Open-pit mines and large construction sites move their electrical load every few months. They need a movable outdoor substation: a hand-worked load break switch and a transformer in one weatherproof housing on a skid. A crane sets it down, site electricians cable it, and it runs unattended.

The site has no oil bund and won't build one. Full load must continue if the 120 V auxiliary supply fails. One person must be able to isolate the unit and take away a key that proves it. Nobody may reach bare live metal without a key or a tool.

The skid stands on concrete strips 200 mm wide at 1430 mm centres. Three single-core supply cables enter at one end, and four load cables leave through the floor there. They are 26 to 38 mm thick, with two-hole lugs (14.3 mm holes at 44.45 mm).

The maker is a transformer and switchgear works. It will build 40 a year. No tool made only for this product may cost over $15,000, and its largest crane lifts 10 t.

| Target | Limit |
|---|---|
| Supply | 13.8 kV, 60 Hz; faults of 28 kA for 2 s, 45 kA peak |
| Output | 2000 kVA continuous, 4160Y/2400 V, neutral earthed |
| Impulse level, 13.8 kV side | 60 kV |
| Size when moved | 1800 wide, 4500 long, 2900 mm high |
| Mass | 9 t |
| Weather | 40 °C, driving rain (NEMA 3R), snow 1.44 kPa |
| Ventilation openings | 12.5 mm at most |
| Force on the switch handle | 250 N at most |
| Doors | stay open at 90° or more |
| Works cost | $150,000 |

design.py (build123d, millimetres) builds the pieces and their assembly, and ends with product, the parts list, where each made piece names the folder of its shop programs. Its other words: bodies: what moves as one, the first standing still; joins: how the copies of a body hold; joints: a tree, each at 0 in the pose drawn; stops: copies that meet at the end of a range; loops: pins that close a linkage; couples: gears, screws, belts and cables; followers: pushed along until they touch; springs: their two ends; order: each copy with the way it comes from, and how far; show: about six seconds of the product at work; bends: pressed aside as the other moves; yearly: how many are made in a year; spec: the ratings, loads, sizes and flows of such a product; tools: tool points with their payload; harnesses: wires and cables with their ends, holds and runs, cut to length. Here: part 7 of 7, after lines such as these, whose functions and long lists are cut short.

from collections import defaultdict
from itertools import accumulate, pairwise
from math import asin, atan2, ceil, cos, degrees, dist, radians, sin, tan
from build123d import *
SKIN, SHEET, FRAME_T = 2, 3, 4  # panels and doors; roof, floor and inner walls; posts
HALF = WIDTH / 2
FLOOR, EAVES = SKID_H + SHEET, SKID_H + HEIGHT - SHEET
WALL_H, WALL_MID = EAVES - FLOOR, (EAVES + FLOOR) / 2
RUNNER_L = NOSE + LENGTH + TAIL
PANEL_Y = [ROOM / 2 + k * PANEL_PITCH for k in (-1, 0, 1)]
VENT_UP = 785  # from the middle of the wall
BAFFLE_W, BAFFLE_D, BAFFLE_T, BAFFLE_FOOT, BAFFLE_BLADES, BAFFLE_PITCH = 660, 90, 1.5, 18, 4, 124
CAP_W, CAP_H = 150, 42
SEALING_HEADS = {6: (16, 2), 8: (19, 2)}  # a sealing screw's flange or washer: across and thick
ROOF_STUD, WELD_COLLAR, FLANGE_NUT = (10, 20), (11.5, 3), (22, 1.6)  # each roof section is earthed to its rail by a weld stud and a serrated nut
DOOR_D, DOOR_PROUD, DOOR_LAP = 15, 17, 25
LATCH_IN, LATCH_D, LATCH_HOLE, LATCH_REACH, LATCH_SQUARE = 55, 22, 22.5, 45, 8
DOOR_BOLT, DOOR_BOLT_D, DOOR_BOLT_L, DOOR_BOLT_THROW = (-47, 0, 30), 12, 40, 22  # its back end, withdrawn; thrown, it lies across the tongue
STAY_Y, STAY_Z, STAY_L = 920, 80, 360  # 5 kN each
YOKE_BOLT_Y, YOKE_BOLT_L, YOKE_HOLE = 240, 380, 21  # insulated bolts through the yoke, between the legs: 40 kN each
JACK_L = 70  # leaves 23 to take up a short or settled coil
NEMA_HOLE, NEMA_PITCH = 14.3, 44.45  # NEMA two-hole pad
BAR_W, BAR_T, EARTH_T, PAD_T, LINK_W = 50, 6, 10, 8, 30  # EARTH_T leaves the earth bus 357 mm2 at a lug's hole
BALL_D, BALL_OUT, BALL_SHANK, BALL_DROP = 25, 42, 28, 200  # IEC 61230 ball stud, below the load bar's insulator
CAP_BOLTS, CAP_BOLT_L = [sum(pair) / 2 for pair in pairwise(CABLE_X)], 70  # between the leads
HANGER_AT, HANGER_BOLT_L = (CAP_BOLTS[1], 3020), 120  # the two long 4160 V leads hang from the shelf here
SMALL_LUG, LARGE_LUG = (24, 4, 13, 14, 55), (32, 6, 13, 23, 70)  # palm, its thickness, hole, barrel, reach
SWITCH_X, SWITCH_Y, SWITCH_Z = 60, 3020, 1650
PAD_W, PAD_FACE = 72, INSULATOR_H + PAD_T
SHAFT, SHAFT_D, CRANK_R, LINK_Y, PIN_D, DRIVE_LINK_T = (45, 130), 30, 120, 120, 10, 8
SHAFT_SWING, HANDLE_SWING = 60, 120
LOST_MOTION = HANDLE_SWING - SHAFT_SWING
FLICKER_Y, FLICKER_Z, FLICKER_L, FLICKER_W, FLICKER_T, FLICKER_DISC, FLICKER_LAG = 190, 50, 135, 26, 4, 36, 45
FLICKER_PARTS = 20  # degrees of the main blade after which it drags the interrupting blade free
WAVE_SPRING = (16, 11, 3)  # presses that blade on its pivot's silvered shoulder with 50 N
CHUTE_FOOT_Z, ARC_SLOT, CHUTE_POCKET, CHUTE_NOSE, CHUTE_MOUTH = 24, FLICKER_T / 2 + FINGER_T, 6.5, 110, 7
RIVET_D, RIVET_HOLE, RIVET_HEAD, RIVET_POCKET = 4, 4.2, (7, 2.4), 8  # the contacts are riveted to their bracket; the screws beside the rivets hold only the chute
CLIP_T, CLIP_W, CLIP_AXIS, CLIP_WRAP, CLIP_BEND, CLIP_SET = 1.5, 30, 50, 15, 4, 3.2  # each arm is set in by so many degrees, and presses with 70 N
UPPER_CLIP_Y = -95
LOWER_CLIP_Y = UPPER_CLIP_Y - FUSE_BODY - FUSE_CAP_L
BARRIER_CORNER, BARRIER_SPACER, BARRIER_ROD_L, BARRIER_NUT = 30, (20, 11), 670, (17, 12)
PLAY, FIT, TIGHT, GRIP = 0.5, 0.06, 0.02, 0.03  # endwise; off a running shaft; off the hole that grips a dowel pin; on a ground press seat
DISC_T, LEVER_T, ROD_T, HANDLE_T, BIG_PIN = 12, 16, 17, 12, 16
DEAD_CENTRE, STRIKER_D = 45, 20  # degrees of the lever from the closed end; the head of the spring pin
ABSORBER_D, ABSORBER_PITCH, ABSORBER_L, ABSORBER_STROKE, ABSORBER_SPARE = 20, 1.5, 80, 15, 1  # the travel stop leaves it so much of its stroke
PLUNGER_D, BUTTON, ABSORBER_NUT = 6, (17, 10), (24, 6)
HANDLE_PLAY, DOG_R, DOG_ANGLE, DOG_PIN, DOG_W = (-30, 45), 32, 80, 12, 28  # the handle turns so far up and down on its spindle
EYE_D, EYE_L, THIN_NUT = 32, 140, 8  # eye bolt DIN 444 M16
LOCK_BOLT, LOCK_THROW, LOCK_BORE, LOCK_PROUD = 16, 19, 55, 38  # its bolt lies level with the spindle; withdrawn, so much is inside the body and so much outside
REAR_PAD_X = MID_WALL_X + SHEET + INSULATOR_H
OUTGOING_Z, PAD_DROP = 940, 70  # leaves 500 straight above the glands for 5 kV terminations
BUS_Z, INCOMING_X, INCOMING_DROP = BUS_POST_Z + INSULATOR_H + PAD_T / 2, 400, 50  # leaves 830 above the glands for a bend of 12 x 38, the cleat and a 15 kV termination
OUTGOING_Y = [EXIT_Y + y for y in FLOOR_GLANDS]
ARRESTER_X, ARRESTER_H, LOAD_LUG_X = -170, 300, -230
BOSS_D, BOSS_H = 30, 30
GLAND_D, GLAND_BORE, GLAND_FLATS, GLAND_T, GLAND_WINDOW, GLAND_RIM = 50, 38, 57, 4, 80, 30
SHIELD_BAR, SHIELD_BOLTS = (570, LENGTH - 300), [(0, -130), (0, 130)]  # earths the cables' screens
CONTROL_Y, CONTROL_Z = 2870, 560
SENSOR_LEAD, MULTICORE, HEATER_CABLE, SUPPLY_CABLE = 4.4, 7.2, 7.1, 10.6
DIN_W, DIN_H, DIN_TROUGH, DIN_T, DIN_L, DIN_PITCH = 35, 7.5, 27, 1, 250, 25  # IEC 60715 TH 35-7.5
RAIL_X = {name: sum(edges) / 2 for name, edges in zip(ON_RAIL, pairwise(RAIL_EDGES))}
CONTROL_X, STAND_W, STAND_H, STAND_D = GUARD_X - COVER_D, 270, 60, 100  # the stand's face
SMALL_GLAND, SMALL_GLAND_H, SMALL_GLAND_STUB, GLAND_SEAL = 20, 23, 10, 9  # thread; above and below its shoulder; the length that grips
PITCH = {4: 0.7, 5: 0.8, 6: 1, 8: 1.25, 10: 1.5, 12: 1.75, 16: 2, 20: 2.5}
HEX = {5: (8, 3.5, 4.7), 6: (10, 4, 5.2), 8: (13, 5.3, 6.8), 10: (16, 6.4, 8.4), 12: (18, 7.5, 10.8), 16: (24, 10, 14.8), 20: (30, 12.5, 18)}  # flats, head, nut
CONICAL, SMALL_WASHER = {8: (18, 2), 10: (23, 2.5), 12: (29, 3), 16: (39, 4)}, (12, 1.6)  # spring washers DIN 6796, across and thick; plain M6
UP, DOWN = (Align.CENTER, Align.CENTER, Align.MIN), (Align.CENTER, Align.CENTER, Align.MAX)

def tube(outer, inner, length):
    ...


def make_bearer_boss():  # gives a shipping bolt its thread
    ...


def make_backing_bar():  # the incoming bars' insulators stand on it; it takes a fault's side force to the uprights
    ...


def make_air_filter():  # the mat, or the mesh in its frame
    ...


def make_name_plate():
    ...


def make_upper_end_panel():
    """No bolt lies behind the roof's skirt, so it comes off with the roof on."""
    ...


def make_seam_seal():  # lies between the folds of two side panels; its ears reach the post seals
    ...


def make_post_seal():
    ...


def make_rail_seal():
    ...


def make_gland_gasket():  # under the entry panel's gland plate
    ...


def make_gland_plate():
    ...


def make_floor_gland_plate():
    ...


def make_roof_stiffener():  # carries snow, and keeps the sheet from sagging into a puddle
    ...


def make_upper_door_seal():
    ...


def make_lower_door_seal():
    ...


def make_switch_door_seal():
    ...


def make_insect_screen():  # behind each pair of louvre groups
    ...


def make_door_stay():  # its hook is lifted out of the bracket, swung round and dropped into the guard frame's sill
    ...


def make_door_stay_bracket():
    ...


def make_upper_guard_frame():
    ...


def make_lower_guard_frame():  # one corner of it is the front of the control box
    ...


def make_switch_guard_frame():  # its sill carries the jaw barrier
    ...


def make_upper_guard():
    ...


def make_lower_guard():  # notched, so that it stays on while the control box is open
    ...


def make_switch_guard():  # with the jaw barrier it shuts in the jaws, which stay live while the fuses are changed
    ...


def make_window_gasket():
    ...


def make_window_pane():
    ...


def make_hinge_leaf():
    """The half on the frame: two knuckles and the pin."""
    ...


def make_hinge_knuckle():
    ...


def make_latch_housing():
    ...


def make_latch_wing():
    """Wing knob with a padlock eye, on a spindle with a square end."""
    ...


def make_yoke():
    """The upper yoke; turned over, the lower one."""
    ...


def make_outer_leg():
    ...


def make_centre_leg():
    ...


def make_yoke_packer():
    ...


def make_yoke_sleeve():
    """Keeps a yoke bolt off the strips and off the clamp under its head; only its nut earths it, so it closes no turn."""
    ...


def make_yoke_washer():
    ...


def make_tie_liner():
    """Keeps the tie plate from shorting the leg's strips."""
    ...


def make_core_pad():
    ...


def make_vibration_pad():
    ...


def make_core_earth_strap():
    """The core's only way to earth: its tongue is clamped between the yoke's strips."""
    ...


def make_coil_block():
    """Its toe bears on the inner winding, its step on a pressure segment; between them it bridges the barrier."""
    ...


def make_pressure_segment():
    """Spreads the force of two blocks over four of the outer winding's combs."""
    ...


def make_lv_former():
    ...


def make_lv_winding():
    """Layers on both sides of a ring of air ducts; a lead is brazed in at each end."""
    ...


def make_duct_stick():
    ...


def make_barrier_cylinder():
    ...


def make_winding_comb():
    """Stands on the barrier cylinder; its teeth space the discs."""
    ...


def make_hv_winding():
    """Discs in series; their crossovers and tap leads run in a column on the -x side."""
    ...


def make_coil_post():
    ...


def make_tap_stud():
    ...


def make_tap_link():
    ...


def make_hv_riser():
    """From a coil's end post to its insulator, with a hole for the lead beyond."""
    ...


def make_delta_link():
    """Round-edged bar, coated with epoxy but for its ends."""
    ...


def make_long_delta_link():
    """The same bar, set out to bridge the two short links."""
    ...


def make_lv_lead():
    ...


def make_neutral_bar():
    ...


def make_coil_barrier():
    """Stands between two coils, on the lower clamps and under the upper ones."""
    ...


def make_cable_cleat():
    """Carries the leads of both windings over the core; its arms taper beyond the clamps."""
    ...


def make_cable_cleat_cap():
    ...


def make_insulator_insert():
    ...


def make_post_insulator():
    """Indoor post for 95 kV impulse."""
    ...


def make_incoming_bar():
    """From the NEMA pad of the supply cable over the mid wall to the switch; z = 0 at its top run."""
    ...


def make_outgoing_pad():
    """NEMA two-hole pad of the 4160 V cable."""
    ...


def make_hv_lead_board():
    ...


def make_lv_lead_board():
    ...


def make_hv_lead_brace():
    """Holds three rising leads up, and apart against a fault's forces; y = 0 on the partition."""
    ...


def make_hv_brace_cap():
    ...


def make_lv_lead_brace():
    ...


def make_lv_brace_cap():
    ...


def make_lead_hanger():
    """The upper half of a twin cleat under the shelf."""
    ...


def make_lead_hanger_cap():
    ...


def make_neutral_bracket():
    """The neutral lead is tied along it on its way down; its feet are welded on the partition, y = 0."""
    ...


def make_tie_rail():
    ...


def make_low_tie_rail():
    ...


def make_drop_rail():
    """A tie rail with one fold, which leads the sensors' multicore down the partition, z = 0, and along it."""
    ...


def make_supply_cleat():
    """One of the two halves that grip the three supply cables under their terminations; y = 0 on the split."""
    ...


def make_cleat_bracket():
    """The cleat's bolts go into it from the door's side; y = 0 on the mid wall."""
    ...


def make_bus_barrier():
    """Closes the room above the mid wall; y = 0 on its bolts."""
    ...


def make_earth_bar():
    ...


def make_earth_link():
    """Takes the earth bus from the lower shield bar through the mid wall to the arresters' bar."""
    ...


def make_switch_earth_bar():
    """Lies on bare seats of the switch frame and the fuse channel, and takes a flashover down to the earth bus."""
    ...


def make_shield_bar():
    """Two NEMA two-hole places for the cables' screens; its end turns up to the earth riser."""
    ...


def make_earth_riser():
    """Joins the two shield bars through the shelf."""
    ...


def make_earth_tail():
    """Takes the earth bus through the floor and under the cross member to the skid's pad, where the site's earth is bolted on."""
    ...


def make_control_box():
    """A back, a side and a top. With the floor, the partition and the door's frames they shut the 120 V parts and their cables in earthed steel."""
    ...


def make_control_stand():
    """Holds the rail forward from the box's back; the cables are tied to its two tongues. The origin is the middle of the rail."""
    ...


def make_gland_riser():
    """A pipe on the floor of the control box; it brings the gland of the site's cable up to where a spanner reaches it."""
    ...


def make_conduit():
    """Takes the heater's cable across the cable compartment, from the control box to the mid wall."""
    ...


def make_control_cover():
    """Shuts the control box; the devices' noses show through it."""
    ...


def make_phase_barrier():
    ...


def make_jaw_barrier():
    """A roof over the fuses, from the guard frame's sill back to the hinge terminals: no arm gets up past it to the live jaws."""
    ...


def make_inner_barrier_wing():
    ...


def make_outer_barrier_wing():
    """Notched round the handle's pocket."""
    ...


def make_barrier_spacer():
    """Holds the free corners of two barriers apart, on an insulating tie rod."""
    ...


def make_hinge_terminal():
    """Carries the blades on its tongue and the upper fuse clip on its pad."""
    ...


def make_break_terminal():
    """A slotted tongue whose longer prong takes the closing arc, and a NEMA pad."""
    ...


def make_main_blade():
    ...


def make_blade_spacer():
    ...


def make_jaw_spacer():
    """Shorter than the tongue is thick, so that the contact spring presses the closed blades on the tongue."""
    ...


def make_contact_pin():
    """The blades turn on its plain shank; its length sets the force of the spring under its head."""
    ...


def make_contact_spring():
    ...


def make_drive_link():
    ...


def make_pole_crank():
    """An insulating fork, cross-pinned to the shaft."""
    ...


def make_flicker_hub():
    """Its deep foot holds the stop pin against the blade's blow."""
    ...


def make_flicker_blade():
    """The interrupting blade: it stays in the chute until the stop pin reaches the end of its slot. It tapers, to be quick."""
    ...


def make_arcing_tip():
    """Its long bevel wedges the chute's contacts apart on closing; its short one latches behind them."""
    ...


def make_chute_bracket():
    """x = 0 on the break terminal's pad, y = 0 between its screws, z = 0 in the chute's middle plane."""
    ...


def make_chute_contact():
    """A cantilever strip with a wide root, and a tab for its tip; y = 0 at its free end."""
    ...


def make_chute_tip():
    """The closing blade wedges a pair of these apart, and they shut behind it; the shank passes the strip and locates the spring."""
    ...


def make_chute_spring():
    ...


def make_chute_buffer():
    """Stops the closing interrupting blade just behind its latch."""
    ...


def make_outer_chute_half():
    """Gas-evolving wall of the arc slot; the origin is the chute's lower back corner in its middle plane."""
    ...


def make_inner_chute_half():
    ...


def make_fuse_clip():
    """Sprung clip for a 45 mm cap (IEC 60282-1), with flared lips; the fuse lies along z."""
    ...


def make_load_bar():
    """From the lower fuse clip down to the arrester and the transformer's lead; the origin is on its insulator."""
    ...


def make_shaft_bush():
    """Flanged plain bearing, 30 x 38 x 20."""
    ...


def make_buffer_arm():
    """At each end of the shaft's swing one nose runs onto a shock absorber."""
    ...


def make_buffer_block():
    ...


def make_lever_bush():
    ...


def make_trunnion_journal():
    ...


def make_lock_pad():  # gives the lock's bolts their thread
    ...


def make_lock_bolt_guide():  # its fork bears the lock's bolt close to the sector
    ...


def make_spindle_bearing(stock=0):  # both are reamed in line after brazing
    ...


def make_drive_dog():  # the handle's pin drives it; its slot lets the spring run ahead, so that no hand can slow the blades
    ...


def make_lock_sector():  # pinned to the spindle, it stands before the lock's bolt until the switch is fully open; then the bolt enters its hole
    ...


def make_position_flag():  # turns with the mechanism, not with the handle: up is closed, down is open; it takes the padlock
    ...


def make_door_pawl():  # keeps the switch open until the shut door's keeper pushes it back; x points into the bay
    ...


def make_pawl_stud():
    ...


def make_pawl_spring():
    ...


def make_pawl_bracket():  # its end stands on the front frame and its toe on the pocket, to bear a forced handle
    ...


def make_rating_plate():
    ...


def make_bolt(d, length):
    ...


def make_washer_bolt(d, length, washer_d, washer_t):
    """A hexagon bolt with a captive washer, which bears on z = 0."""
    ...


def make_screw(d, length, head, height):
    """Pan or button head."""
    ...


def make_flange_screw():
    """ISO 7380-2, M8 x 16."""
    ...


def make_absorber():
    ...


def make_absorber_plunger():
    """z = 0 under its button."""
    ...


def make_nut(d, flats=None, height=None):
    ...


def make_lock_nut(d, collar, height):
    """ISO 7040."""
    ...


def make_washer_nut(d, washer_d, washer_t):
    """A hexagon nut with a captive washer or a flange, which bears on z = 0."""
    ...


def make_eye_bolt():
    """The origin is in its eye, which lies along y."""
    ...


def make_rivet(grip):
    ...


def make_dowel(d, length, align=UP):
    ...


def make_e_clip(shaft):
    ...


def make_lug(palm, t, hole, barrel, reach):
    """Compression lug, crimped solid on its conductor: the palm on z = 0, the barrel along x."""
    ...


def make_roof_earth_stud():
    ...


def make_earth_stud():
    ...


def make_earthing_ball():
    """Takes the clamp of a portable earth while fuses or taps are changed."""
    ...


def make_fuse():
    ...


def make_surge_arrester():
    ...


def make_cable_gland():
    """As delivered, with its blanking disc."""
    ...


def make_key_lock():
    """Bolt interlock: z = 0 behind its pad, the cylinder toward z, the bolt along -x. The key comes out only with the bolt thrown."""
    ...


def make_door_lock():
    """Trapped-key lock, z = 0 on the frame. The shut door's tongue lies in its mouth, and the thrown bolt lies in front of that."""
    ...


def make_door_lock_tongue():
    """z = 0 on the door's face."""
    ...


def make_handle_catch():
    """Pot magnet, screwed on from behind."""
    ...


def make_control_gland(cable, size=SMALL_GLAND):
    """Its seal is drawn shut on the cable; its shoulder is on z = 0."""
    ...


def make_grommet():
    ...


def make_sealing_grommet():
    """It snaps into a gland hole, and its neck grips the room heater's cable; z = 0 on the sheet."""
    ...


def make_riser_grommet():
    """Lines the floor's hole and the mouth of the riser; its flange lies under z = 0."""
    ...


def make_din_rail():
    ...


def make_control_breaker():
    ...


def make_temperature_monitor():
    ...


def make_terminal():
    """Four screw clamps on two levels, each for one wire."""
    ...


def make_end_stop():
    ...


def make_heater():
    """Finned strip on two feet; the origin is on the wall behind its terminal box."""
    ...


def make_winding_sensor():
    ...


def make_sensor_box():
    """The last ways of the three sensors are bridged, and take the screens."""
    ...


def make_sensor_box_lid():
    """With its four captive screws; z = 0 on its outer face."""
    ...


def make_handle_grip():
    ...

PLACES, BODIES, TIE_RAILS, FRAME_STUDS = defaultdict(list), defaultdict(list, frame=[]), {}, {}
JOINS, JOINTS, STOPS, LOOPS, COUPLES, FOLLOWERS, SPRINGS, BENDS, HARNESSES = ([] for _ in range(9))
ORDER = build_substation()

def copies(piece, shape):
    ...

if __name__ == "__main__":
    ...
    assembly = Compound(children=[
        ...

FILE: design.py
        *copies("Shaft bush", make_shaft_bush()),  # Shaft bush
        *copies("Lever bush", make_lever_bush()),  # Lever bush
        *copies("Spindle bearing", make_spindle_bearing()),  # Spindle bearing
        *copies("Trunnion journal", make_trunnion_journal()),  # Trunnion journal
        *copies("Gland plate", make_gland_plate()),  # Gland plate
        *copies("Rating plate", make_rating_plate()),  # Rating plate
        *copies("Yoke", make_yoke()),  # Yoke
        *copies("Outer leg", make_outer_leg()),  # Outer leg

        *copies("Centre leg", make_centre_leg()),  # Centre leg
        *copies("LV winding", make_lv_winding()),  # LV winding
        *copies("HV winding", make_hv_winding()),  # HV winding
        *copies("LV lead", make_lv_lead()),  # LV lead
        *copies("Neutral bar", make_neutral_bar()),  # Neutral bar
        *copies("HV riser", make_hv_riser()),  # HV riser
        *copies("Delta link", make_delta_link()),  # Delta link
        *copies("Long delta link", make_long_delta_link()),  # Long delta link
        *copies("Coil post", make_coil_post()),  # Coil post
        *copies("Tap stud", make_tap_stud()),  # Tap stud
        *copies("Tap link", make_tap_link()),  # Tap link
        *copies("Core earth strap", make_core_earth_strap()),  # Core earth strap
        *copies("Incoming bar", make_incoming_bar()),  # Incoming bar
        *copies("Outgoing pad", make_outgoing_pad()),  # Outgoing pad
        *copies("Load bar", make_load_bar()),  # Load bar
        *copies("Earth bar", make_earth_bar()),  # Earth bar
        *copies("Earth link", make_earth_link()),  # Earth link
        *copies("Switch earth bar", make_switch_earth_bar()),  # Switch earth bar
        *copies("Chute bracket", make_chute_bracket()),  # Chute bracket
        *copies("Flicker blade", make_flicker_blade()),  # Flicker blade
        *copies("Hinge terminal", make_hinge_terminal()),  # Hinge terminal
        *copies("Break terminal", make_break_terminal()),  # Break terminal
        *copies("Main blade", make_main_blade()),  # Main blade
        *copies("Fuse clip", make_fuse_clip()),  # Fuse clip
        *copies("Chute contact", make_chute_contact()),  # Chute contact
        *copies("Insulator insert", make_insulator_insert()),  # Insulator insert
        *copies("Flicker hub", make_flicker_hub()),  # Flicker hub
        *copies("Blade spacer", make_blade_spacer()),  # Blade spacer
        *copies("Arcing tip", make_arcing_tip()),  # Arcing tip
        *copies("Post insulator", make_post_insulator()),  # Post insulator
        *copies("Yoke packer", make_yoke_packer()),  # Yoke packer
        *copies("Yoke sleeve", make_yoke_sleeve()),  # Yoke sleeve
        *copies("Yoke washer", make_yoke_washer()),  # Yoke washer
        *copies("Core pad", make_core_pad()),  # Core pad
        *copies("Coil block", make_coil_block()),  # Coil block
        *copies("Winding comb", make_winding_comb()),  # Winding comb
        *copies("Coil barrier", make_coil_barrier()),  # Coil barrier
        *copies("Cable cleat", make_cable_cleat()),  # Cable cleat
        *copies("Cable cleat cap", make_cable_cleat_cap()),  # Cable cleat cap
        *copies("HV brace cap", make_hv_brace_cap()),  # HV brace cap
        *copies("LV brace cap", make_lv_brace_cap()),  # LV brace cap
        *copies("Lead hanger", make_lead_hanger()),  # Lead hanger
        *copies("Lead hanger cap", make_lead_hanger_cap()),  # Lead hanger cap
        *copies("Neutral bracket", make_neutral_bracket()),  # Neutral bracket
        *copies("Tie rail", make_tie_rail()),  # Tie rail
        *copies("Low tie rail", make_low_tie_rail()),  # Low tie rail
        *copies("Drop rail", make_drop_rail()),  # Drop rail
        *copies("Gland riser", make_gland_riser()),  # Gland riser
        *copies("HV lead board", make_hv_lead_board()),  # HV lead board
        *copies("LV lead board", make_lv_lead_board()),  # LV lead board
        *copies("Bus barrier", make_bus_barrier()),  # Bus barrier
        *copies("Phase barrier", make_phase_barrier()),  # Phase barrier
        *copies("Drive link", make_drive_link()),  # Drive link
        *copies("Pole crank", make_pole_crank()),  # Pole crank
        *copies("Duct stick", make_duct_stick()),  # Duct stick
        *copies("LV former", make_lv_former()),  # LV former
        *copies("Barrier cylinder", make_barrier_cylinder()),  # Barrier cylinder
        *copies("Inner chute half", make_inner_chute_half()),  # Inner chute half
        *copies("Outer chute half", make_outer_chute_half()),  # Outer chute half
        *copies("Window pane", make_window_pane()),  # Window pane
        *copies("Post seal", make_post_seal()),  # Post seal
        *copies("Rail seal", make_rail_seal()),  # Rail seal
        *copies("Window gasket", make_window_gasket()),  # Window gasket
        *copies("Upper door seal", make_upper_door_seal()),  # Upper door seal
        *copies("Lower door seal", make_lower_door_seal()),  # Lower door seal
        *copies("Switch door seal", make_switch_door_seal()),  # Switch door seal
        *copies("Vibration pad", make_vibration_pad()),  # Vibration pad
        *copies("Insect screen", make_insect_screen()),  # Insect screen
        *copies("Lock pad", make_lock_pad()),  # Lock pad
        *copies("Tie liner", make_tie_liner()),  # Tie liner
        *copies("Shield bar", make_shield_bar()),  # Shield bar
        *copies("Control cover", make_control_cover()),  # Control cover
        *copies("Door pawl", make_door_pawl()),  # Door pawl
        *copies("Pawl stud", make_pawl_stud()),  # Pawl stud
        *copies("Pawl bracket", make_pawl_bracket()),  # Pawl bracket
        *copies("Name plate", make_name_plate()),  # Name plate
        *copies("Upper guard frame", make_upper_guard_frame()),  # Upper guard frame
        *copies("Lower guard frame", make_lower_guard_frame()),  # Lower guard frame
        *copies("Upper guard", make_upper_guard()),  # Upper guard
        *copies("Lower guard", make_lower_guard()),  # Lower guard
        *copies("Control stand", make_control_stand()),  # Control stand
        *copies("Control box", make_control_box()),  # Control box
        *copies("Conduit", make_conduit()),  # Conduit
        *copies("HV lead brace", make_hv_lead_brace()),  # HV lead brace
        *copies("LV lead brace", make_lv_lead_brace()),  # LV lead brace
        *copies("Jaw spacer", make_jaw_spacer()),  # Jaw spacer
        *copies("Chute tip", make_chute_tip()),  # Chute tip
        *copies("Chute spring", make_chute_spring()),  # Chute spring
        *copies("Drive dog", make_drive_dog()),  # Drive dog
        *copies("Position flag", make_position_flag()),  # Position flag
        *copies("Switch guard frame", make_switch_guard_frame()),  # Switch guard frame
        *copies("Switch guard", make_switch_guard()),  # Switch guard
        *copies("Barrier spacer", make_barrier_spacer()),  # Barrier spacer
        *copies("Backing bar", make_backing_bar()),  # Backing bar
        *copies("Roof stiffener", make_roof_stiffener()),  # Roof stiffener
        *copies("Bearer boss", make_bearer_boss()),  # Bearer boss
        *copies("Gland gasket", make_gland_gasket()),  # Gland gasket
        *copies("Chute buffer", make_chute_buffer()),  # Chute buffer
        *copies("Buffer arm", make_buffer_arm()),  # Buffer arm
        *copies("Buffer block", make_buffer_block()),  # Buffer block
        *copies("Upper end panel", make_upper_end_panel()),  # Upper end panel
        *copies("Seam seal", make_seam_seal()),  # Seam seal
        *copies("Floor gland plate", make_floor_gland_plate()),  # Floor gland plate
        *copies("Door stay", make_door_stay()),  # Door stay
        *copies("Door stay bracket", make_door_stay_bracket()),  # Door stay bracket
        *copies("Pressure segment", make_pressure_segment()),  # Pressure segment
        *copies("Supply cleat", make_supply_cleat()),  # Supply cleat
        *copies("Cleat bracket", make_cleat_bracket()),  # Cleat bracket
        *copies("Earth riser", make_earth_riser()),  # Earth riser
        *copies("Earth tail", make_earth_tail()),  # Earth tail
        *copies("Jaw barrier", make_jaw_barrier()),  # Jaw barrier
        *copies("Inner barrier wing", make_inner_barrier_wing()),  # Inner barrier wing
        *copies("Outer barrier wing", make_outer_barrier_wing()),  # Outer barrier wing
        *copies("Contact pin", make_contact_pin()),  # Contact pin
        *copies("Contact spring", make_contact_spring()),  # Contact spring
        *copies("Lock bolt guide", make_lock_bolt_guide()),  # Lock bolt guide
        *copies("Lock sector", make_lock_sector()),  # Lock sector
        *copies("Pawl spring", make_pawl_spring()),  # Pawl spring
        *copies("Bolt M6x10", make_bolt(6, 10)),  # Bolt M6x10
        *copies("Bolt M6x12", make_bolt(6, 12)),  # Bolt M6x12
        *copies("Bolt M6x16", make_bolt(6, 16)),  # Bolt M6x16
        *copies("Bolt M6x20", make_bolt(6, 20)),  # Bolt M6x20
        *copies("Bolt M6x40", make_bolt(6, 40)),  # Bolt M6x40
        *copies("Bolt M8x16", make_bolt(8, 16)),  # Bolt M8x16
        *copies("Bolt M8x20", make_bolt(8, 20)),  # Bolt M8x20
        *copies("Bolt M10x16", make_bolt(10, 16)),  # Bolt M10x16
        *copies("Bolt M10x25", make_bolt(10, 25)),  # Bolt M10x25
        *copies("Bolt M10x35", make_bolt(10, 35)),  # Bolt M10x35
        *copies("Bolt M12x20", make_bolt(12, 20)),  # Bolt M12x20
        *copies("Bolt M12x25", make_bolt(12, 25)),  # Bolt M12x25
        *copies("Bolt M16x20", make_bolt(16, 20)),  # Bolt M16x20
        *copies("Bolt M16x70", make_bolt(16, JACK_L)),  # Bolt M16x70
        *copies("Bolt M16x130", make_bolt(16, 130)),  # Bolt M16x130
        *copies("Bolt M16x140", make_bolt(16, 140)),  # Bolt M16x140
        *copies("Panel bolt M8x16", make_bolt(8, 16)),  # Panel bolt M8x16
        *copies("Contact bolt M8x20", make_washer_bolt(8, 20, *CONICAL[8])),  # Contact bolt M8x20
        *copies("Contact bolt M10x25", make_washer_bolt(10, 25, *CONICAL[10])),  # Contact bolt M10x25
        *copies("Contact bolt M10x30", make_washer_bolt(10, 30, *CONICAL[10])),  # Contact bolt M10x30
        *copies("Contact bolt M12x25", make_washer_bolt(12, 25, *CONICAL[12])),  # Contact bolt M12x25
        *copies("Contact bolt M12x30", make_washer_bolt(12, 30, *CONICAL[12])),  # Contact bolt M12x30
        *copies("Contact bolt M12x35", make_washer_bolt(12, 35, *CONICAL[12])),  # Contact bolt M12x35
        *copies("Contact bolt M12x40", make_washer_bolt(12, 40, *CONICAL[12])),  # Contact bolt M12x40
        *copies("Contact bolt M12x45", make_washer_bolt(12, 45, *CONICAL[12])),  # Contact bolt M12x45
        *copies("Contact bolt M12x55", make_washer_bolt(12, 55, *CONICAL[12])),  # Contact bolt M12x55
        *copies("Cleat bolt M8x100", make_washer_bolt(8, 100, *CONICAL[8])),  # Cleat bolt M8x100
        *copies("Yoke bolt M16x380", make_washer_bolt(16, YOKE_BOLT_L, *CONICAL[16])),  # Yoke bolt M16x380
        *copies("Sealing screw M6x12", make_washer_bolt(6, 12, *SEALING_HEADS[6])),  # Sealing screw M6x12
        *copies("Sealing screw M8x16", make_washer_bolt(8, 16, *SEALING_HEADS[8])),  # Sealing screw M8x16
        *copies("Wave spring", tube(*WAVE_SPRING)),  # Wave spring
        *copies("Nut M5", make_nut(5)),  # Nut M5
        *copies("Nut M6", make_nut(6)),  # Nut M6
        *copies("Contact nut M10", make_washer_nut(10, *CONICAL[10])),  # Contact nut M10
        *copies("Contact nut M12", make_washer_nut(12, *CONICAL[12])),  # Contact nut M12
        *copies("Serrated flange nut M10", make_washer_nut(10, *FLANGE_NUT)),  # Serrated flange nut M10
        *copies("Thin nut M16", make_nut(16, height=THIN_NUT)),  # Thin nut M16
        *copies("Left-hand thin nut M16", make_nut(16, height=THIN_NUT)),  # Left-hand thin nut M16
        *copies("Nut M16", make_nut(16)),  # Nut M16
        *copies("Nut M20", make_nut(20)),  # Nut M20
        *copies("Screw M5x30", make_screw(5, 30, 9.5, 3.7)),  # Screw M5x30
        *copies("Screw M6x10", make_screw(6, 10, 10.5, 3.3)),  # Screw M6x10
        *copies("Flange screw M8x16", make_flange_screw()),  # Flange screw M8x16
        *copies("Tapping screw 4.8x25", make_screw(4.8, 25, 9.1, 4)),  # Tapping screw 4.8x25
        *copies("Lock nut M6", make_lock_nut(6, 8.8, 7)),  # Lock nut M6
        *copies("Lock nut M8", make_lock_nut(8, 11.4, 9.2)),  # Lock nut M8
        *copies("Washer bolt M6x12", make_washer_bolt(6, 12, *SMALL_WASHER)),  # Washer bolt M6x12
        *copies("Eye bolt", make_eye_bolt()),  # Eye bolt
        *copies("Left-hand eye bolt", make_eye_bolt()),  # Left-hand eye bolt
        *copies("Contact rivet", make_rivet(2 * ARC_SLOT)),  # Contact rivet
        *copies("Clamp stay", make_bolt(20, STAY_L)),  # Clamp stay
        *copies("Pin 4x12", make_dowel(4, 12)),  # Pin 4x12
        *copies("Pin 6x45", make_dowel(6, 45)),  # Pin 6x45
        *copies("Pin 8x50", make_dowel(8, 50)),  # Pin 8x50
        *copies("Pin 10x50", make_dowel(10, 50)),  # Pin 10x50
        *copies("Pin 10x60", make_dowel(10, 60)),  # Pin 10x60
        *copies("Pin 12x24", make_dowel(12, 24)),  # Pin 12x24
        *copies("E-clip 8", make_e_clip(PIN_D)),  # E-clip 8
        *copies("E-clip 12", make_e_clip(BIG_PIN)),  # E-clip 12
        *copies("Small lug", make_lug(*SMALL_LUG)),  # Small lug
        *copies("Large lug", make_lug(*LARGE_LUG)),  # Large lug
        *copies("Insulating bolt M10x70", make_bolt(10, CAP_BOLT_L)),  # Insulating bolt M10x70
        *copies("Insulating bolt M10x120", make_bolt(10, HANGER_BOLT_L)),  # Insulating bolt M10x120
        *copies("Earth stud", make_earth_stud()),  # Earth stud
        *copies("Roof earth stud", make_roof_earth_stud()),  # Roof earth stud
        *copies("Earthing ball", make_earthing_ball()),  # Earthing ball
        *copies("Barrier rod", make_dowel(10, BARRIER_ROD_L, DOWN)),  # Barrier rod
        *copies("Barrier nut", make_nut(10, *BARRIER_NUT)),  # Barrier nut
        *copies("Fuse", make_fuse()),  # Fuse
        *copies("Surge arrester", make_surge_arrester()),  # Surge arrester
        *copies("Cable gland", make_cable_gland()),  # Cable gland
        *copies("Gland nut", make_nut(GLAND_D, GLAND_FLATS, 7)),  # Gland nut
        *copies("Key lock", make_key_lock()),  # Key lock
        *copies("Key lock bolt", make_dowel(LOCK_BOLT - FIT, LOCK_BORE + LOCK_PROUD)),  # Key lock bolt
        *copies("Door lock", make_door_lock()),  # Door lock
        *copies("Door lock bolt", make_dowel(DOOR_BOLT_D - FIT, DOOR_BOLT_L)),  # Door lock bolt
        *copies("Door lock tongue", make_door_lock_tongue()),  # Door lock tongue
        *copies("Shock absorber", make_absorber()),  # Shock absorber
        *copies("Shock absorber plunger", make_absorber_plunger()),  # Shock absorber plunger
        *copies("Shock absorber nut", make_nut(ABSORBER_D, *ABSORBER_NUT)),  # Shock absorber nut
        *copies("Handle grip", make_handle_grip()),  # Handle grip
        *copies("Handle catch", make_handle_catch()),  # Handle catch
        *copies("Hinge leaf", make_hinge_leaf()),  # Hinge leaf
        *copies("Hinge knuckle", make_hinge_knuckle()),  # Hinge knuckle
        *copies("Latch housing", make_latch_housing()),  # Latch housing
        *copies("Latch wing", make_latch_wing()),  # Latch wing
        *copies("Latch nut", make_nut(LATCH_D, 27, 5)),  # Latch nut
        *copies("Bolt M16x25", make_bolt(16, 25)),  # Bolt M16x25
        *copies("Screw M5x8", make_screw(5, 8, 9.5, 3.7)),  # Screw M5x8
        *copies("Pin 8x24", make_dowel(8, 24)),  # Pin 8x24
        *copies("Grommet", make_grommet()),  # Grommet
        *copies("Riser grommet", make_riser_grommet()),  # Riser grommet
        *copies("Control gland", make_control_gland(SUPPLY_CABLE)),  # Control gland
        *copies("Sensor gland", make_control_gland(MULTICORE)),  # Sensor gland
        *copies("Sealing grommet", make_sealing_grommet()),  # Sealing grommet
        *copies("Control gland nut", make_nut(SMALL_GLAND, 24, 4)),  # Control gland nut
        *copies("DIN rail", make_din_rail()),  # DIN rail
        *copies("End stop", make_end_stop()),  # End stop
        *copies("Terminal", make_terminal()),  # Terminal
        *copies("Earth terminal", make_terminal()),  # Earth terminal
        *copies("Trip terminal", make_terminal()),  # Trip terminal
        *copies("Control breaker", make_control_breaker()),  # Control breaker
        *copies("Temperature monitor", make_temperature_monitor()),  # Temperature monitor
        *copies("Heater", make_heater()),  # Heater
        *copies("Winding sensor", make_winding_sensor()),  # Winding sensor
        *copies("Sensor box", make_sensor_box()),  # Sensor box
        *copies("Sensor box lid", make_sensor_box_lid()),  # Sensor box lid
        *copies("Inlet filter", make_air_filter()),  # Inlet filter
        *copies("Vent screen", make_air_filter()),  # Vent screen
    ])


GREY, BLACK = "#cdcfcb paint", "#2b2b30 paint"
MADE = [  # material, finish, pieces
    ("mild steel S235", BLACK, ["Runner", "Cross member", "Bearer", "Gusset", "Lifting lug", "Room floor", "Bay floor", "Foot", "Lower clamp", "Upper clamp", "Tie plate",
        "Foot sleeve", "Hoist eye", "Insulator bracket", "Bearer boss", "Low tie rail"]),
    ("mild steel S235", GREY, ["Corner post", "Mullion", "Side rail", "End rail", "Front frame", "Rear frame", "Partition", "Mid wall", "Shelf", "Upright",
        "Arrester rail", "Handle pocket", "Pocket end", "Padlock plate", "Door keeper", "Window retainer", "Switch frame", "Fuse channel", "Spring bracket",
        "Barrier tab", "Travel stop", "Lock pad", "Pawl bracket", "Upper door rim", "Lower door rim", "Switch door rim", "Control box", "Control stand", "Conduit",
        "Backing bar", "Buffer block", "Lock bolt guide", "Inner barrier wing", "Outer barrier wing", "Inner corner post", "Cleat bracket",
        "Upper guard frame", "Lower guard frame", "Switch guard frame", "Upper door tube", "Lower door tube", "Switch door tube",
        "Neutral bracket", "Tie rail", "Drop rail", "Gland riser"]),
    ("steel DC01", GREY, ["Side panel", "Vent panel", "Rain baffle", "Vent frame", "End panel", "Middle end panel", "Entry panel", "Drip rail", "End roof", "Middle roof",
        "Inner roof", "Bay roof", "Seam cap", "Upper door", "Lower door", "Switch door", "Door stiffener", "Insect screen", "Control cover", "Roof stiffener",
        "Upper end panel", "Door stay bracket", "Wide door stiffener"]),
    ("structural steel S355", "zinc steel", ["Switch shaft", "Drive disc", "Shaft collar", "Spring lever", "Trunnion", "Operating rod", "Handle crank", "Interlock cam",
        "Latch cam", "Door pawl", "Drive dog", "Buffer arm", "Lock sector"]),
    ("structural steel S355", "#c0281e paint", ["Position flag"]),
    ("steel C45", "zinc steel", ["Spring pin", "Rod pin", "Spring guide", "Pawl stud"]),
    ("stainless steel 304", "stainless steel", ["Earth pad", "Earth boss", "Link pin", "Contact pin", "Contact spring", "Door stay"]),
    ("stainless steel 17-4PH", "stainless steel", ["Handle spindle"]),
    ("structural steel S355", "chrome", ["Handle"]),
    ("spring steel", "blackened steel", ["Main spring", "Chute spring"]),
    ("stainless spring steel 301", "stainless steel", ["Flicker spring", "Pawl spring"]),
    ("bronze CuSn12", "bronze", ["Shaft bush", "Lever bush", "Spindle bearing", "Trunnion journal"]),
    ("aluminium 5052-H32", "aluminium", ["Gland plate", "Floor gland plate", "Rating plate", "Name plate"]),
    ("grain-oriented electrical steel", "dark grey paint", ["Yoke", "Outer leg", "Centre leg"]),
    ("copper winding", "#9a5a2c paint", ["LV winding", "HV winding"]),
    ("copper ETP", "copper", ["Neutral bar", "Coil post", "Tap stud"]),
    ("copper ETP", "#8a2f22 plastic", ["Delta link", "Long delta link"]),
    ("copper ETP", "tin", ["LV lead", "HV riser", "Tap link", "Core earth strap", "Incoming bar",
        "Outgoing pad", "Load bar", "Earth bar", "Shield bar", "Earth riser", "Earth tail", "Earth link", "Switch earth bar"]),
    ("copper ETP", "silver", ["Main blade", "Chute bracket"]),
    ("brass CC754S", "silver", ["Hinge terminal", "Break terminal"]),
    ("phosphor bronze", "silver", ["Chute contact", "Flicker blade"]),
    ("brass C360", "silver", ["Flicker hub"]),
    ("beryllium copper", "silver", ["Fuse clip"]),
    ("brass C360", "brass", ["Insulator insert", "Blade spacer", "Jaw spacer"]),
    ("tungsten-copper contact", "steel", ["Arcing tip", "Chute tip"]),
    ("cast epoxy", "#6b2f22 plastic", ["Post insulator"]),
    ("GPO-3 laminate", "#a3352a plastic", ["Yoke packer", "Core pad", "Coil barrier", "Cable cleat", "HV lead board", "LV lead board",
        "HV lead brace", "LV lead brace", "Bus barrier", "Phase barrier", "Drive link", "Jaw barrier", "Supply cleat",
        "Cable cleat cap", "HV brace cap", "LV brace cap", "Lead hanger", "Lead hanger cap"]),
    # What touches the windings (these and the duct sticks) is ordered in the glass-polyester grade for 220 C insulation systems
    ("GPO-3 laminate", "#d8cfa8 plastic", ["Coil block", "Winding comb", "Pressure segment"]),
    ("G10 laminate", "#8fa06a plastic", ["Pole crank", "Yoke sleeve", "Yoke washer"]),
    ("pultruded GRP", "#d8cfa8 plastic", ["Duct stick", "Barrier spacer"]),
    ("aramid paper", "#e4dcc0 plastic", ["Tie liner"]),
    ("insulation winding", "#d8cfa8 plastic", ["LV former", "Barrier cylinder"]),
    ("acrylic", "#e8e4d6 plastic", ["Inner chute half", "Outer chute half"]),
    ("PC", "clear", ["Window pane"]),
    ("PC V0", "clear", ["Upper guard", "Lower guard", "Switch guard"]),
    ("rubber EPDM", "black rubber", ["Post seal", "Rail seal", "Seam seal", "Window gasket", "Gland gasket"]),
    ("foam", "black rubber", ["Upper door seal", "Lower door seal", "Switch door seal"]),
    ("rubber CR", "black rubber", ["Vibration pad", "Chute buffer"]),
]
PIECES = {name: {"folder": name.lower().replace(" ", "_"), "material": material, "finish": finish} for material, finish, names in MADE for name in names}
PIECES["Chute contact"]["flexible"] = True


def thread(male, d, pitch, start, end):
    return {"male": male, "d": d, "pitch": pitch, "from": [0, 0, start], "to": [0, 0, end]}


def unit(name, material, finish, grams, *threads):
    return {"bought": name, "material": material, "finish": finish, "grams": grams} | ({"threads": list(threads)} if threads else {})


# Screws that have no spring washer or lock nut are bought with a locking patch on the thread (DIN 267-28)
STANDARDS = {"Bolt": "ISO4017", "Nut": "ISO4032", "Lock nut": "ISO7040", "Thin nut": "ISO4035", "Pin": "ISO2338", "E-clip": "DIN6799", "Tapping screw": "TAPPING"}
PIECES |= {f"{kind} {size}": {"bought": f"{STANDARDS[kind]} {size}"} for kind, _, size in (name.rpartition(" ") for name in PLACES) if kind in STANDARDS}
HINGE, LATCH, KEY_LOCK = "180 degree cabinet hinge 90 mm", "padlockable quarter-turn wing latch M22", "key interlock with 16 mm bolt, 19 mm throw, 38 mm projection withdrawn"
SENSOR_BOX = "terminal box 160 x 120 x 60 with twelve terminals, four glands and a lid with captive screws"
ABSORBER = "self-compensating hydraulic shock absorber M20x1.5, 15 mm stroke, 73 J, with return spring"
DOOR_KEY_LOCK = "weatherproof trapped-key door lock with tongue, key free only with the tongue in and the bolt thrown"
PIECES |= {
    "Panel bolt M8x16": {"bought": "ISO4017 M8x16", "finish": "#6a6a66 paint"},
    "Screw M5x30": {"bought": "ISO7045 M5x30"},
    "Screw M5x8": {"bought": "ISO7045 M5x8"},
    "Screw M6x10": {"bought": "ISO7380 M6x10", "finish": "black paint"},
    "Flange screw M8x16": unit("flanged button head screw ISO 7380-2 M8x16", "bolt steel 23MnB4", "zinc steel", 11, thread(True, 8, PITCH[8], 0, -16)),
    **{f"Pin {size}": unit(f"hardened dowel pin ISO 8734 {size}", "bearing steel 100Cr6", "steel", grams) for size, grams in (("6x45", 10), ("8x50", 20), ("10x50", 31), ("10x60", 37), ("12x24", 21))},
    "Clamp stay": unit(f"hexagon bolt ISO 4014 M20x{STAY_L} 8.8", "bolt steel 23MnB4", "zinc steel", 950, thread(True, 20, PITCH[20], 65 - STAY_L, -STAY_L)),
    **{f"{kind} bolt M{d}x{length}": unit(f"hexagon bolt M{d}x{length} 8.8 with captive conical spring washer DIN 6900-5", "bolt steel 23MnB4", "zinc steel", grams,
                                          thread(True, d, PITCH[d], 0, CONICAL[d][1] - length))
       for kind, d, length, grams in (("Contact", 8, 20, 16), ("Contact", 10, 25, 31), ("Contact", 10, 30, 34), ("Contact", 12, 25, 49), ("Contact", 12, 30, 53), ("Contact", 12, 35, 57), ("Contact", 12, 40, 61),
                                      ("Contact", 12, 45, 65), ("Contact", 12, 55, 73), ("Cleat", 8, 100, 43))},
    f"Yoke bolt M16x{YOKE_BOLT_L}": unit(f"hexagon bolt ISO 4014 M16x{YOKE_BOLT_L} 8.8 with its conical spring washer DIN 6796", "bolt steel 23MnB4", "zinc steel", 660,
                                         thread(True, 16, PITCH[16], 57 + CONICAL[16][1] - YOKE_BOLT_L, CONICAL[16][1] - YOKE_BOLT_L)),
    **{f"Contact nut M{d}": unit(f"hexagon nut M{d} with captive conical spring washer", "bolt steel 23MnB4", "zinc steel", grams,
                                 thread(False, d, PITCH[d], 0, CONICAL[d][1] + HEX[d][2])) for d, grams in ((10, 16), (12, 27))},
    "Washer bolt M6x12": unit("hexagon bolt M6x12 with captive plain washer ISO 10644", "bolt steel 23MnB4", "zinc steel", 6, thread(True, 6, PITCH[6], 0, SMALL_WASHER[1] - 12)),
    **{f"Sealing screw M{d}x{length}": unit(f"hexagon screw M{d}x{length} with {seal}", "stainless steel 304", "stainless steel", grams, thread(True, d, PITCH[d], 0, SEALING_HEADS[d][1] - length))
       for d, length, seal, grams in ((6, 12, "serrated earthing flange and a recessed O-ring", 8), (8, 16, "captive bonded EPDM sealing washer", 14))},
    **{name: unit(f"eye bolt DIN 444 LB M16x{EYE_L} 8.8, {hand}-hand thread", "bolt steel 23MnB4", "zinc steel", 250, thread(True, 16, PITCH[16], -EYE_D, -EYE_L))
       for name, hand in (("Eye bolt", "right"), ("Left-hand eye bolt", "left"))},
    "Left-hand thin nut M16": unit("thin hexagon nut ISO 4035 M16, left-hand thread", "bolt steel 23MnB4", "zinc steel", 19, thread(False, 16, PITCH[16], 0, THIN_NUT)),
    "Contact rivet": {"bought": f"RIVET {RIVET_D}x{2 * ARC_SLOT:g}", "material": "copper", "finish": "copper"},
    "Wave spring": unit("crest-to-crest wave spring with shim ends 16 x 11, free length 6, 50 N at 3", "stainless spring steel 301", "stainless steel", 1),
    "Roof earth stud": unit("earthing weld stud ISO 13918 RD M10x20", "stainless steel 304", "stainless steel", 11, thread(True, 10, PITCH[10], -WELD_COLLAR[1], -ROOF_STUD[1])),
    "Serrated flange nut M10": unit("serrated flange lock nut DIN 6923 M10", "bolt steel 23MnB4", "zinc steel", 12, thread(False, 10, PITCH[10], 0, FLANGE_NUT[1] + HEX[10][2])),
    "Small lug": unit("compression lug 50 mm2, hole 13", "copper", "tin", 40),
    "Large lug": unit("compression lug 150 mm2, hole 13", "copper", "tin", 130),
    **{f"Insulating bolt M10x{length}": unit(f"glass-epoxy hexagon bolt M10x{length}", "G10 laminate", "#8fa06a plastic", grams, thread(True, 10, PITCH[10], 0, -length))
       for length, grams in ((CAP_BOLT_L, 12), (HANGER_BOLT_L, 19))},
    "Earth stud": unit("flanged earthing weld stud M6x12", "stainless steel 304", "stainless steel", 9, thread(True, 6, 1, 3, 15)),
    "Earthing ball": unit("earthing ball stud 25 mm with M12 shank", "copper", "tin", 175, thread(True, 12, 1.75, 0, -BALL_SHANK)),
    "Barrier rod": unit(f"glass-epoxy threaded rod M10, {BARRIER_ROD_L} long", "G10 laminate", "#8fa06a plastic", 90, thread(True, 10, 1.5, 0, -BARRIER_ROD_L)),
    "Barrier nut": unit("glass-epoxy hexagon nut M10", "G10 laminate", "#8fa06a plastic", 4, thread(False, 10, 1.5, 0, BARRIER_NUT[1])),
    "Fuse": unit("current-limiting fuse 17.5 kV 160 A 50 kA, 442 mm", "porcelain", "#e6e0d0 plastic", 5200),
    "Surge arrester": unit("metal-oxide surge arrester 15 kV 10 kA", "silicone", "grey rubber", 2100, thread(True, 12, 1.75, 0, -22), thread(False, 12, 1.75, ARRESTER_H, ARRESTER_H - 22)),
    "Cable gland": unit("cable gland M50x1.5 for 26 to 38 mm, with blanking disc", "brass C360", "nickel", 320, thread(True, GLAND_D, 1.5, 0, -15)),
    "Gland nut": unit("gland lock nut M50x1.5", "brass C360", "nickel", 48, thread(False, GLAND_D, 1.5, 0, 7)),
    **{f"{name} gland": unit(f"cable gland M20x1.5 for {cables} mm", "brass C360", "nickel", 40, thread(True, SMALL_GLAND, 1.5, 0, -SMALL_GLAND_STUB))
       for name, cables in (("Control", "9 to 13"), ("Sensor", "6 to 10"))},
    "Control gland nut": unit("gland lock nut M20x1.5", "brass C360", "nickel", 6, thread(False, SMALL_GLAND, 1.5, 0, 4)),
    "Grommet": unit("open grommet for a 25 mm hole in 3 mm sheet", "silicone rubber", "black rubber", 3),
    "Sealing grommet": unit("sealing grommet for 7 to 10 mm cable and an M20 hole in 3 mm sheet", "silicone rubber", "black rubber", 4),
    "Riser grommet": unit("push-in sleeve grommet for an 18 mm bore", "silicone rubber", "black rubber", 4),
    "DIN rail": unit(f"slotted DIN rail 35 x 7.5, {DIN_L} long", "galvanised steel DX51D", "zinc steel", 85),
    "End stop": unit("end stop for DIN rail, clip-on", "PA6 V0", "grey plastic", 10),
    "Terminal": unit("DIN rail four-conductor terminal block 4 mm2, clip-on", "PA6 V0", "grey plastic", 17),
    "Trip terminal": unit("DIN rail double-level terminal block 4 mm2, two circuits, clip-on", "PA6 V0", "#d9772b plastic", 19),
    "Earth terminal": unit("DIN rail four-conductor earth terminal block 4 mm2, clip-on with screw-locked foot", "PA6 V0", "#6da832 plastic", 21),
    "Control breaker": unit("miniature circuit breaker and isolating switch, two-pole 120 V 6 A, clip-on", "PA6 V0", "#e4e4e0 plastic", 230),
    "Temperature monitor": unit("transformer temperature monitor 120 V 4 W, three Pt100 inputs and trip contact on pluggable terminals, clip-on", "PC V0", "#c4c6c4 plastic", 320),
    "Heater": unit("finned strip heater 120 V 250 W with thermostat, thermal cut-out and 2 m of silicone cable", "stainless steel 304", "stainless steel", 950),
    "Winding sensor": unit("Pt100 winding sensor in a 20 kV aramid sleeve for 220 C, with 2 m of screened PTFE lead", "aramid paper", "white plastic", 35),
    "Sensor box": unit(SENSOR_BOX, "aluminium A380", "grey paint", 720),
    "Sensor box lid": unit(SENSOR_BOX, "aluminium A380", "grey paint", 250),
    "Key lock": unit(KEY_LOCK, "brass C360", "brass", 1650),
    "Key lock bolt": unit(KEY_LOCK, "stainless steel 304", "stainless steel", 90),
    "Door lock": unit(DOOR_KEY_LOCK, "brass C360", "brass", 1400),
    "Door lock bolt": unit(DOOR_KEY_LOCK, "stainless steel 304", "stainless steel", 35),
    "Door lock tongue": unit(DOOR_KEY_LOCK, "stainless steel 304", "stainless steel", 84),
    "Shock absorber": unit(ABSORBER, "steel C45", "blackened steel", 135, thread(True, ABSORBER_D, ABSORBER_PITCH, 0, -ABSORBER_L)),
    "Shock absorber plunger": unit(ABSORBER, "stainless steel 420", "stainless steel", 22),
    "Shock absorber nut": unit("lock nut M20x1.5 of the shock absorber", "steel C45", "blackened steel", 9, thread(False, ABSORBER_D, ABSORBER_PITCH, 0, ABSORBER_NUT[1])),
    "Handle grip": unit("cylindrical grip 26 x 65 with M10 stud", "bakelite", "black plastic", 55, thread(True, 10, 1.5, 0, -11)),
    "Handle catch": unit("neodymium pot magnet 16 x 11 with M5 thread, 95 N", "mild steel S235", "zinc steel", 15, thread(False, 5, 0.8, 0, 6)),
    "Hinge leaf": unit(HINGE, "mild steel S235", "black paint", 180),
    "Hinge knuckle": unit(HINGE, "mild steel S235", "black paint", 75),
    "Latch housing": unit(LATCH, "zinc", "black paint", 50, thread(True, LATCH_D, 1.5, 0, -20)),
    "Latch wing": unit(LATCH, "zinc", "black paint", 110, thread(False, 6, 1, -27, -13)),
    "Latch nut": unit("thin nut M22x1.5 of the latch", "mild steel S235", "zinc steel", 10, thread(False, LATCH_D, 1.5, 0, 5)),
    "Inlet filter": unit("blue open-pore air filter mat, 10 ppi, 502 x 535 x 16", "foam", "#7d97a8 plastic", 130),

    "Vent screen": unit("black insect screen of woven wire mesh, 65% open, in a frame 502 x 535 x 16", "aluminium 5052-H32", "#30393d paint", 330),
}

FLICKERS = [name for name in BODIES if name.startswith("flicker")]
LATCHES = [name for name in BODIES if "latch" in name]
DOORS = [name for name in BODIES if name.endswith("door")]
FIRES_AT = DEAD_CENTRE + HANDLE_PLAY[1]  # the handle stands here while the spring opens the switch

product = {
    "name": "Outdoor load break switch and 2000 kVA transformer on a skid",
    "yearly": 40,
    "pieces": PIECES,
    "bodies": dict(BODIES),
    "joins": JOINS,
    "joints": JOINTS,
    "stops": STOPS,
    "loops": LOOPS,
    "couples": COUPLES,
    "followers": FOLLOWERS,
    "springs": SPRINGS,
    "bends": BENDS,
    # Supply: 13.8 kV, 60 Hz, 84 A, the site's three single-core cables through the far end's glands and their cleat to the incoming bars; then switch, fuses, load bars
    # with arresters, and the red 50 mm2 leads H1 to H3 to the delta. Output: 4160Y/2400 V, Dyn1, 278 A, by the black leads X1 to X3 and the grey X0, all 150 mm2, to the
    # outgoing pads, each of which stands over a gland in the floor. The leads are unscreened silicone cable for 180 C, and the phases touch only laminate.
    # Earth: a bus of 50 x 10 copper from the switch frame, the fuse channel, the arresters and the bars for the cables' screens to the skid's earth pad. A
    # 50 mm2 lead joins the star point (4.8 kA) to it; others join the core clamp and each door to the welded frame, on bare stainless bosses and studs.
    # Auxiliary supply: 120 V, 60 Hz, 4.25 A from a 15 A circuit of the site, by a five-core cable up the riser to the 6 A breaker. Behind it, terminals with a clamp
    # for each wire feed the temperature monitor and the two 250 W heaters, each by its own silicone cable.
    # Sensors: a Pt100 in each inner winding, a screened lead from each to the box on the upper clamp, and a screened nine-core cable to the monitor; its contact
    # reaches the site's breaker by the trip terminal and two cores of the five-core cable. It trips at 180 C in the duct, 210 C at the hottest turn.
    # All ties are of ETFE, for 170 C.
    # Cooling: the draught from the six lower vents to the six upper ones carries the losses off with a rise of about 37 K, with clean mats.
    # Nothing is motor driven; the key and door interlocks are mechanical.
    "harnesses": HARNESSES,
    "order": ORDER,
    "show": [
        {"move": {"handle": HANDLE_PLAY[1]}, "seconds": 0.3},
        {"move": {"spindle": DEAD_CENTRE}, "seconds": 0.5},
        {"move": {"spindle": LOST_MOTION, "handle": FIRES_AT - LOST_MOTION}, "seconds": 0.1},
        {"move": {"spindle": LOST_MOTION + FLICKER_PARTS, "handle": FIRES_AT - LOST_MOTION - FLICKER_PARTS} | dict.fromkeys(FLICKERS, FLICKER_LAG), "seconds": 0.2},
        {"move": {"spindle": HANDLE_SWING, "handle": HANDLE_PLAY[0]} | dict.fromkeys(FLICKERS, 0), "seconds": 0.2},
        {"move": {"handle": 0, "key bolt": LOCK_THROW} | dict.fromkeys(LATCHES, 90), "seconds": 0.5},
        {"move": dict.fromkeys(DOORS, 150), "seconds": 1.6},
        {"move": dict.fromkeys(DOORS, 0), "seconds": 1.2},
        {"move": {"handle": HANDLE_PLAY[0], "key bolt": 0} | dict.fromkeys(LATCHES, 0), "seconds": 0.4},
        {"move": {"spindle": DEAD_CENTRE}, "seconds": 0.7},
        {"move": {"spindle": 0, "handle": DEAD_CENTRE + HANDLE_PLAY[0]}, "seconds": 0.2},
        {"move": {"handle": 0}, "seconds": 0.3},
    ],
    "spec": {
        "size": [2 * (HALF + DOOR_PROUD + 31), RUNNER_L, EAVES + CAP_H + SHEET],
        "grams": 7_000_000,
        "volts": 13800, "amps": 84, "hz": 60, "ka": 28, "bil_kv": 60, "watts_lost": 21000, "cooling": "AN", "hot": {"Heater-1": 200, "Heater-2": 200},
        "ip": "IP24",  # the housing is NEMA 3R
        "loads": [  # 1.44 kPa of snow; the side force of 45 kA peak at the pole pitch
            {"on": "Middle roof-1", "newtons": 2700, "way": [0, 0, -1]},
            {"on": "Incoming bar-2", "newtons": 1850, "way": [0, 1, 0]},
        ],
        "flows": [{"of": "air", "bar": 0, "in": [HALF - BAFFLE_D / 2, PANEL_Y[0], WALL_MID - VENT_UP], "out": [BAFFLE_D / 2 - HALF, PANEL_Y[0], WALL_MID + VENT_UP]}],
        "mates": [
            ["Fuse clip-2", "HV clips 442", [SWITCH_X - PAD_FACE - CLIP_AXIS, SWITCH_Y, SWITCH_Z + (UPPER_CLIP_Y + LOWER_CLIP_Y) / 2], [0, 0, 1]],
            ["Fuse-2", "HV fuse 442"],
            ["Incoming bar-2", "NEMA pad 2", [INCOMING_X, SWITCH_Y, BUS_Z - INCOMING_DROP - NEMA_PITCH / 2], [1, 0, 0]],
            ["Outgoing pad-2", "NEMA pad 2", [REAR_PAD_X + PAD_T, OUTGOING_Y[1], OUTGOING_Z - PAD_DROP - NEMA_PITCH / 2], [1, 0, 0]],
            ["Gland plate-1", "gland hole M50"],
            ["Floor gland plate-1", "gland hole M50"],
            ["Shield bar-1", "NEMA pad 2", [SHIELD_BAR[0], SHIELD_BAR[1] + NEMA_PITCH, FLOOR + BOSS_H + EARTH_T], [0, 0, 1]],
            ["DIN rail-1", "DIN rail"],
            ["Control breaker-1", "DIN foot", [CONTROL_X + DIN_H, CONTROL_Y + RAIL_X["breaker"], CONTROL_Z], [-1, 0, 0]],
        ],
        "swap": {"pull": [-1, 0, 0], "grip": "Fuse-2", "release": "switch door", "live": False, "tools": False},
    },
}
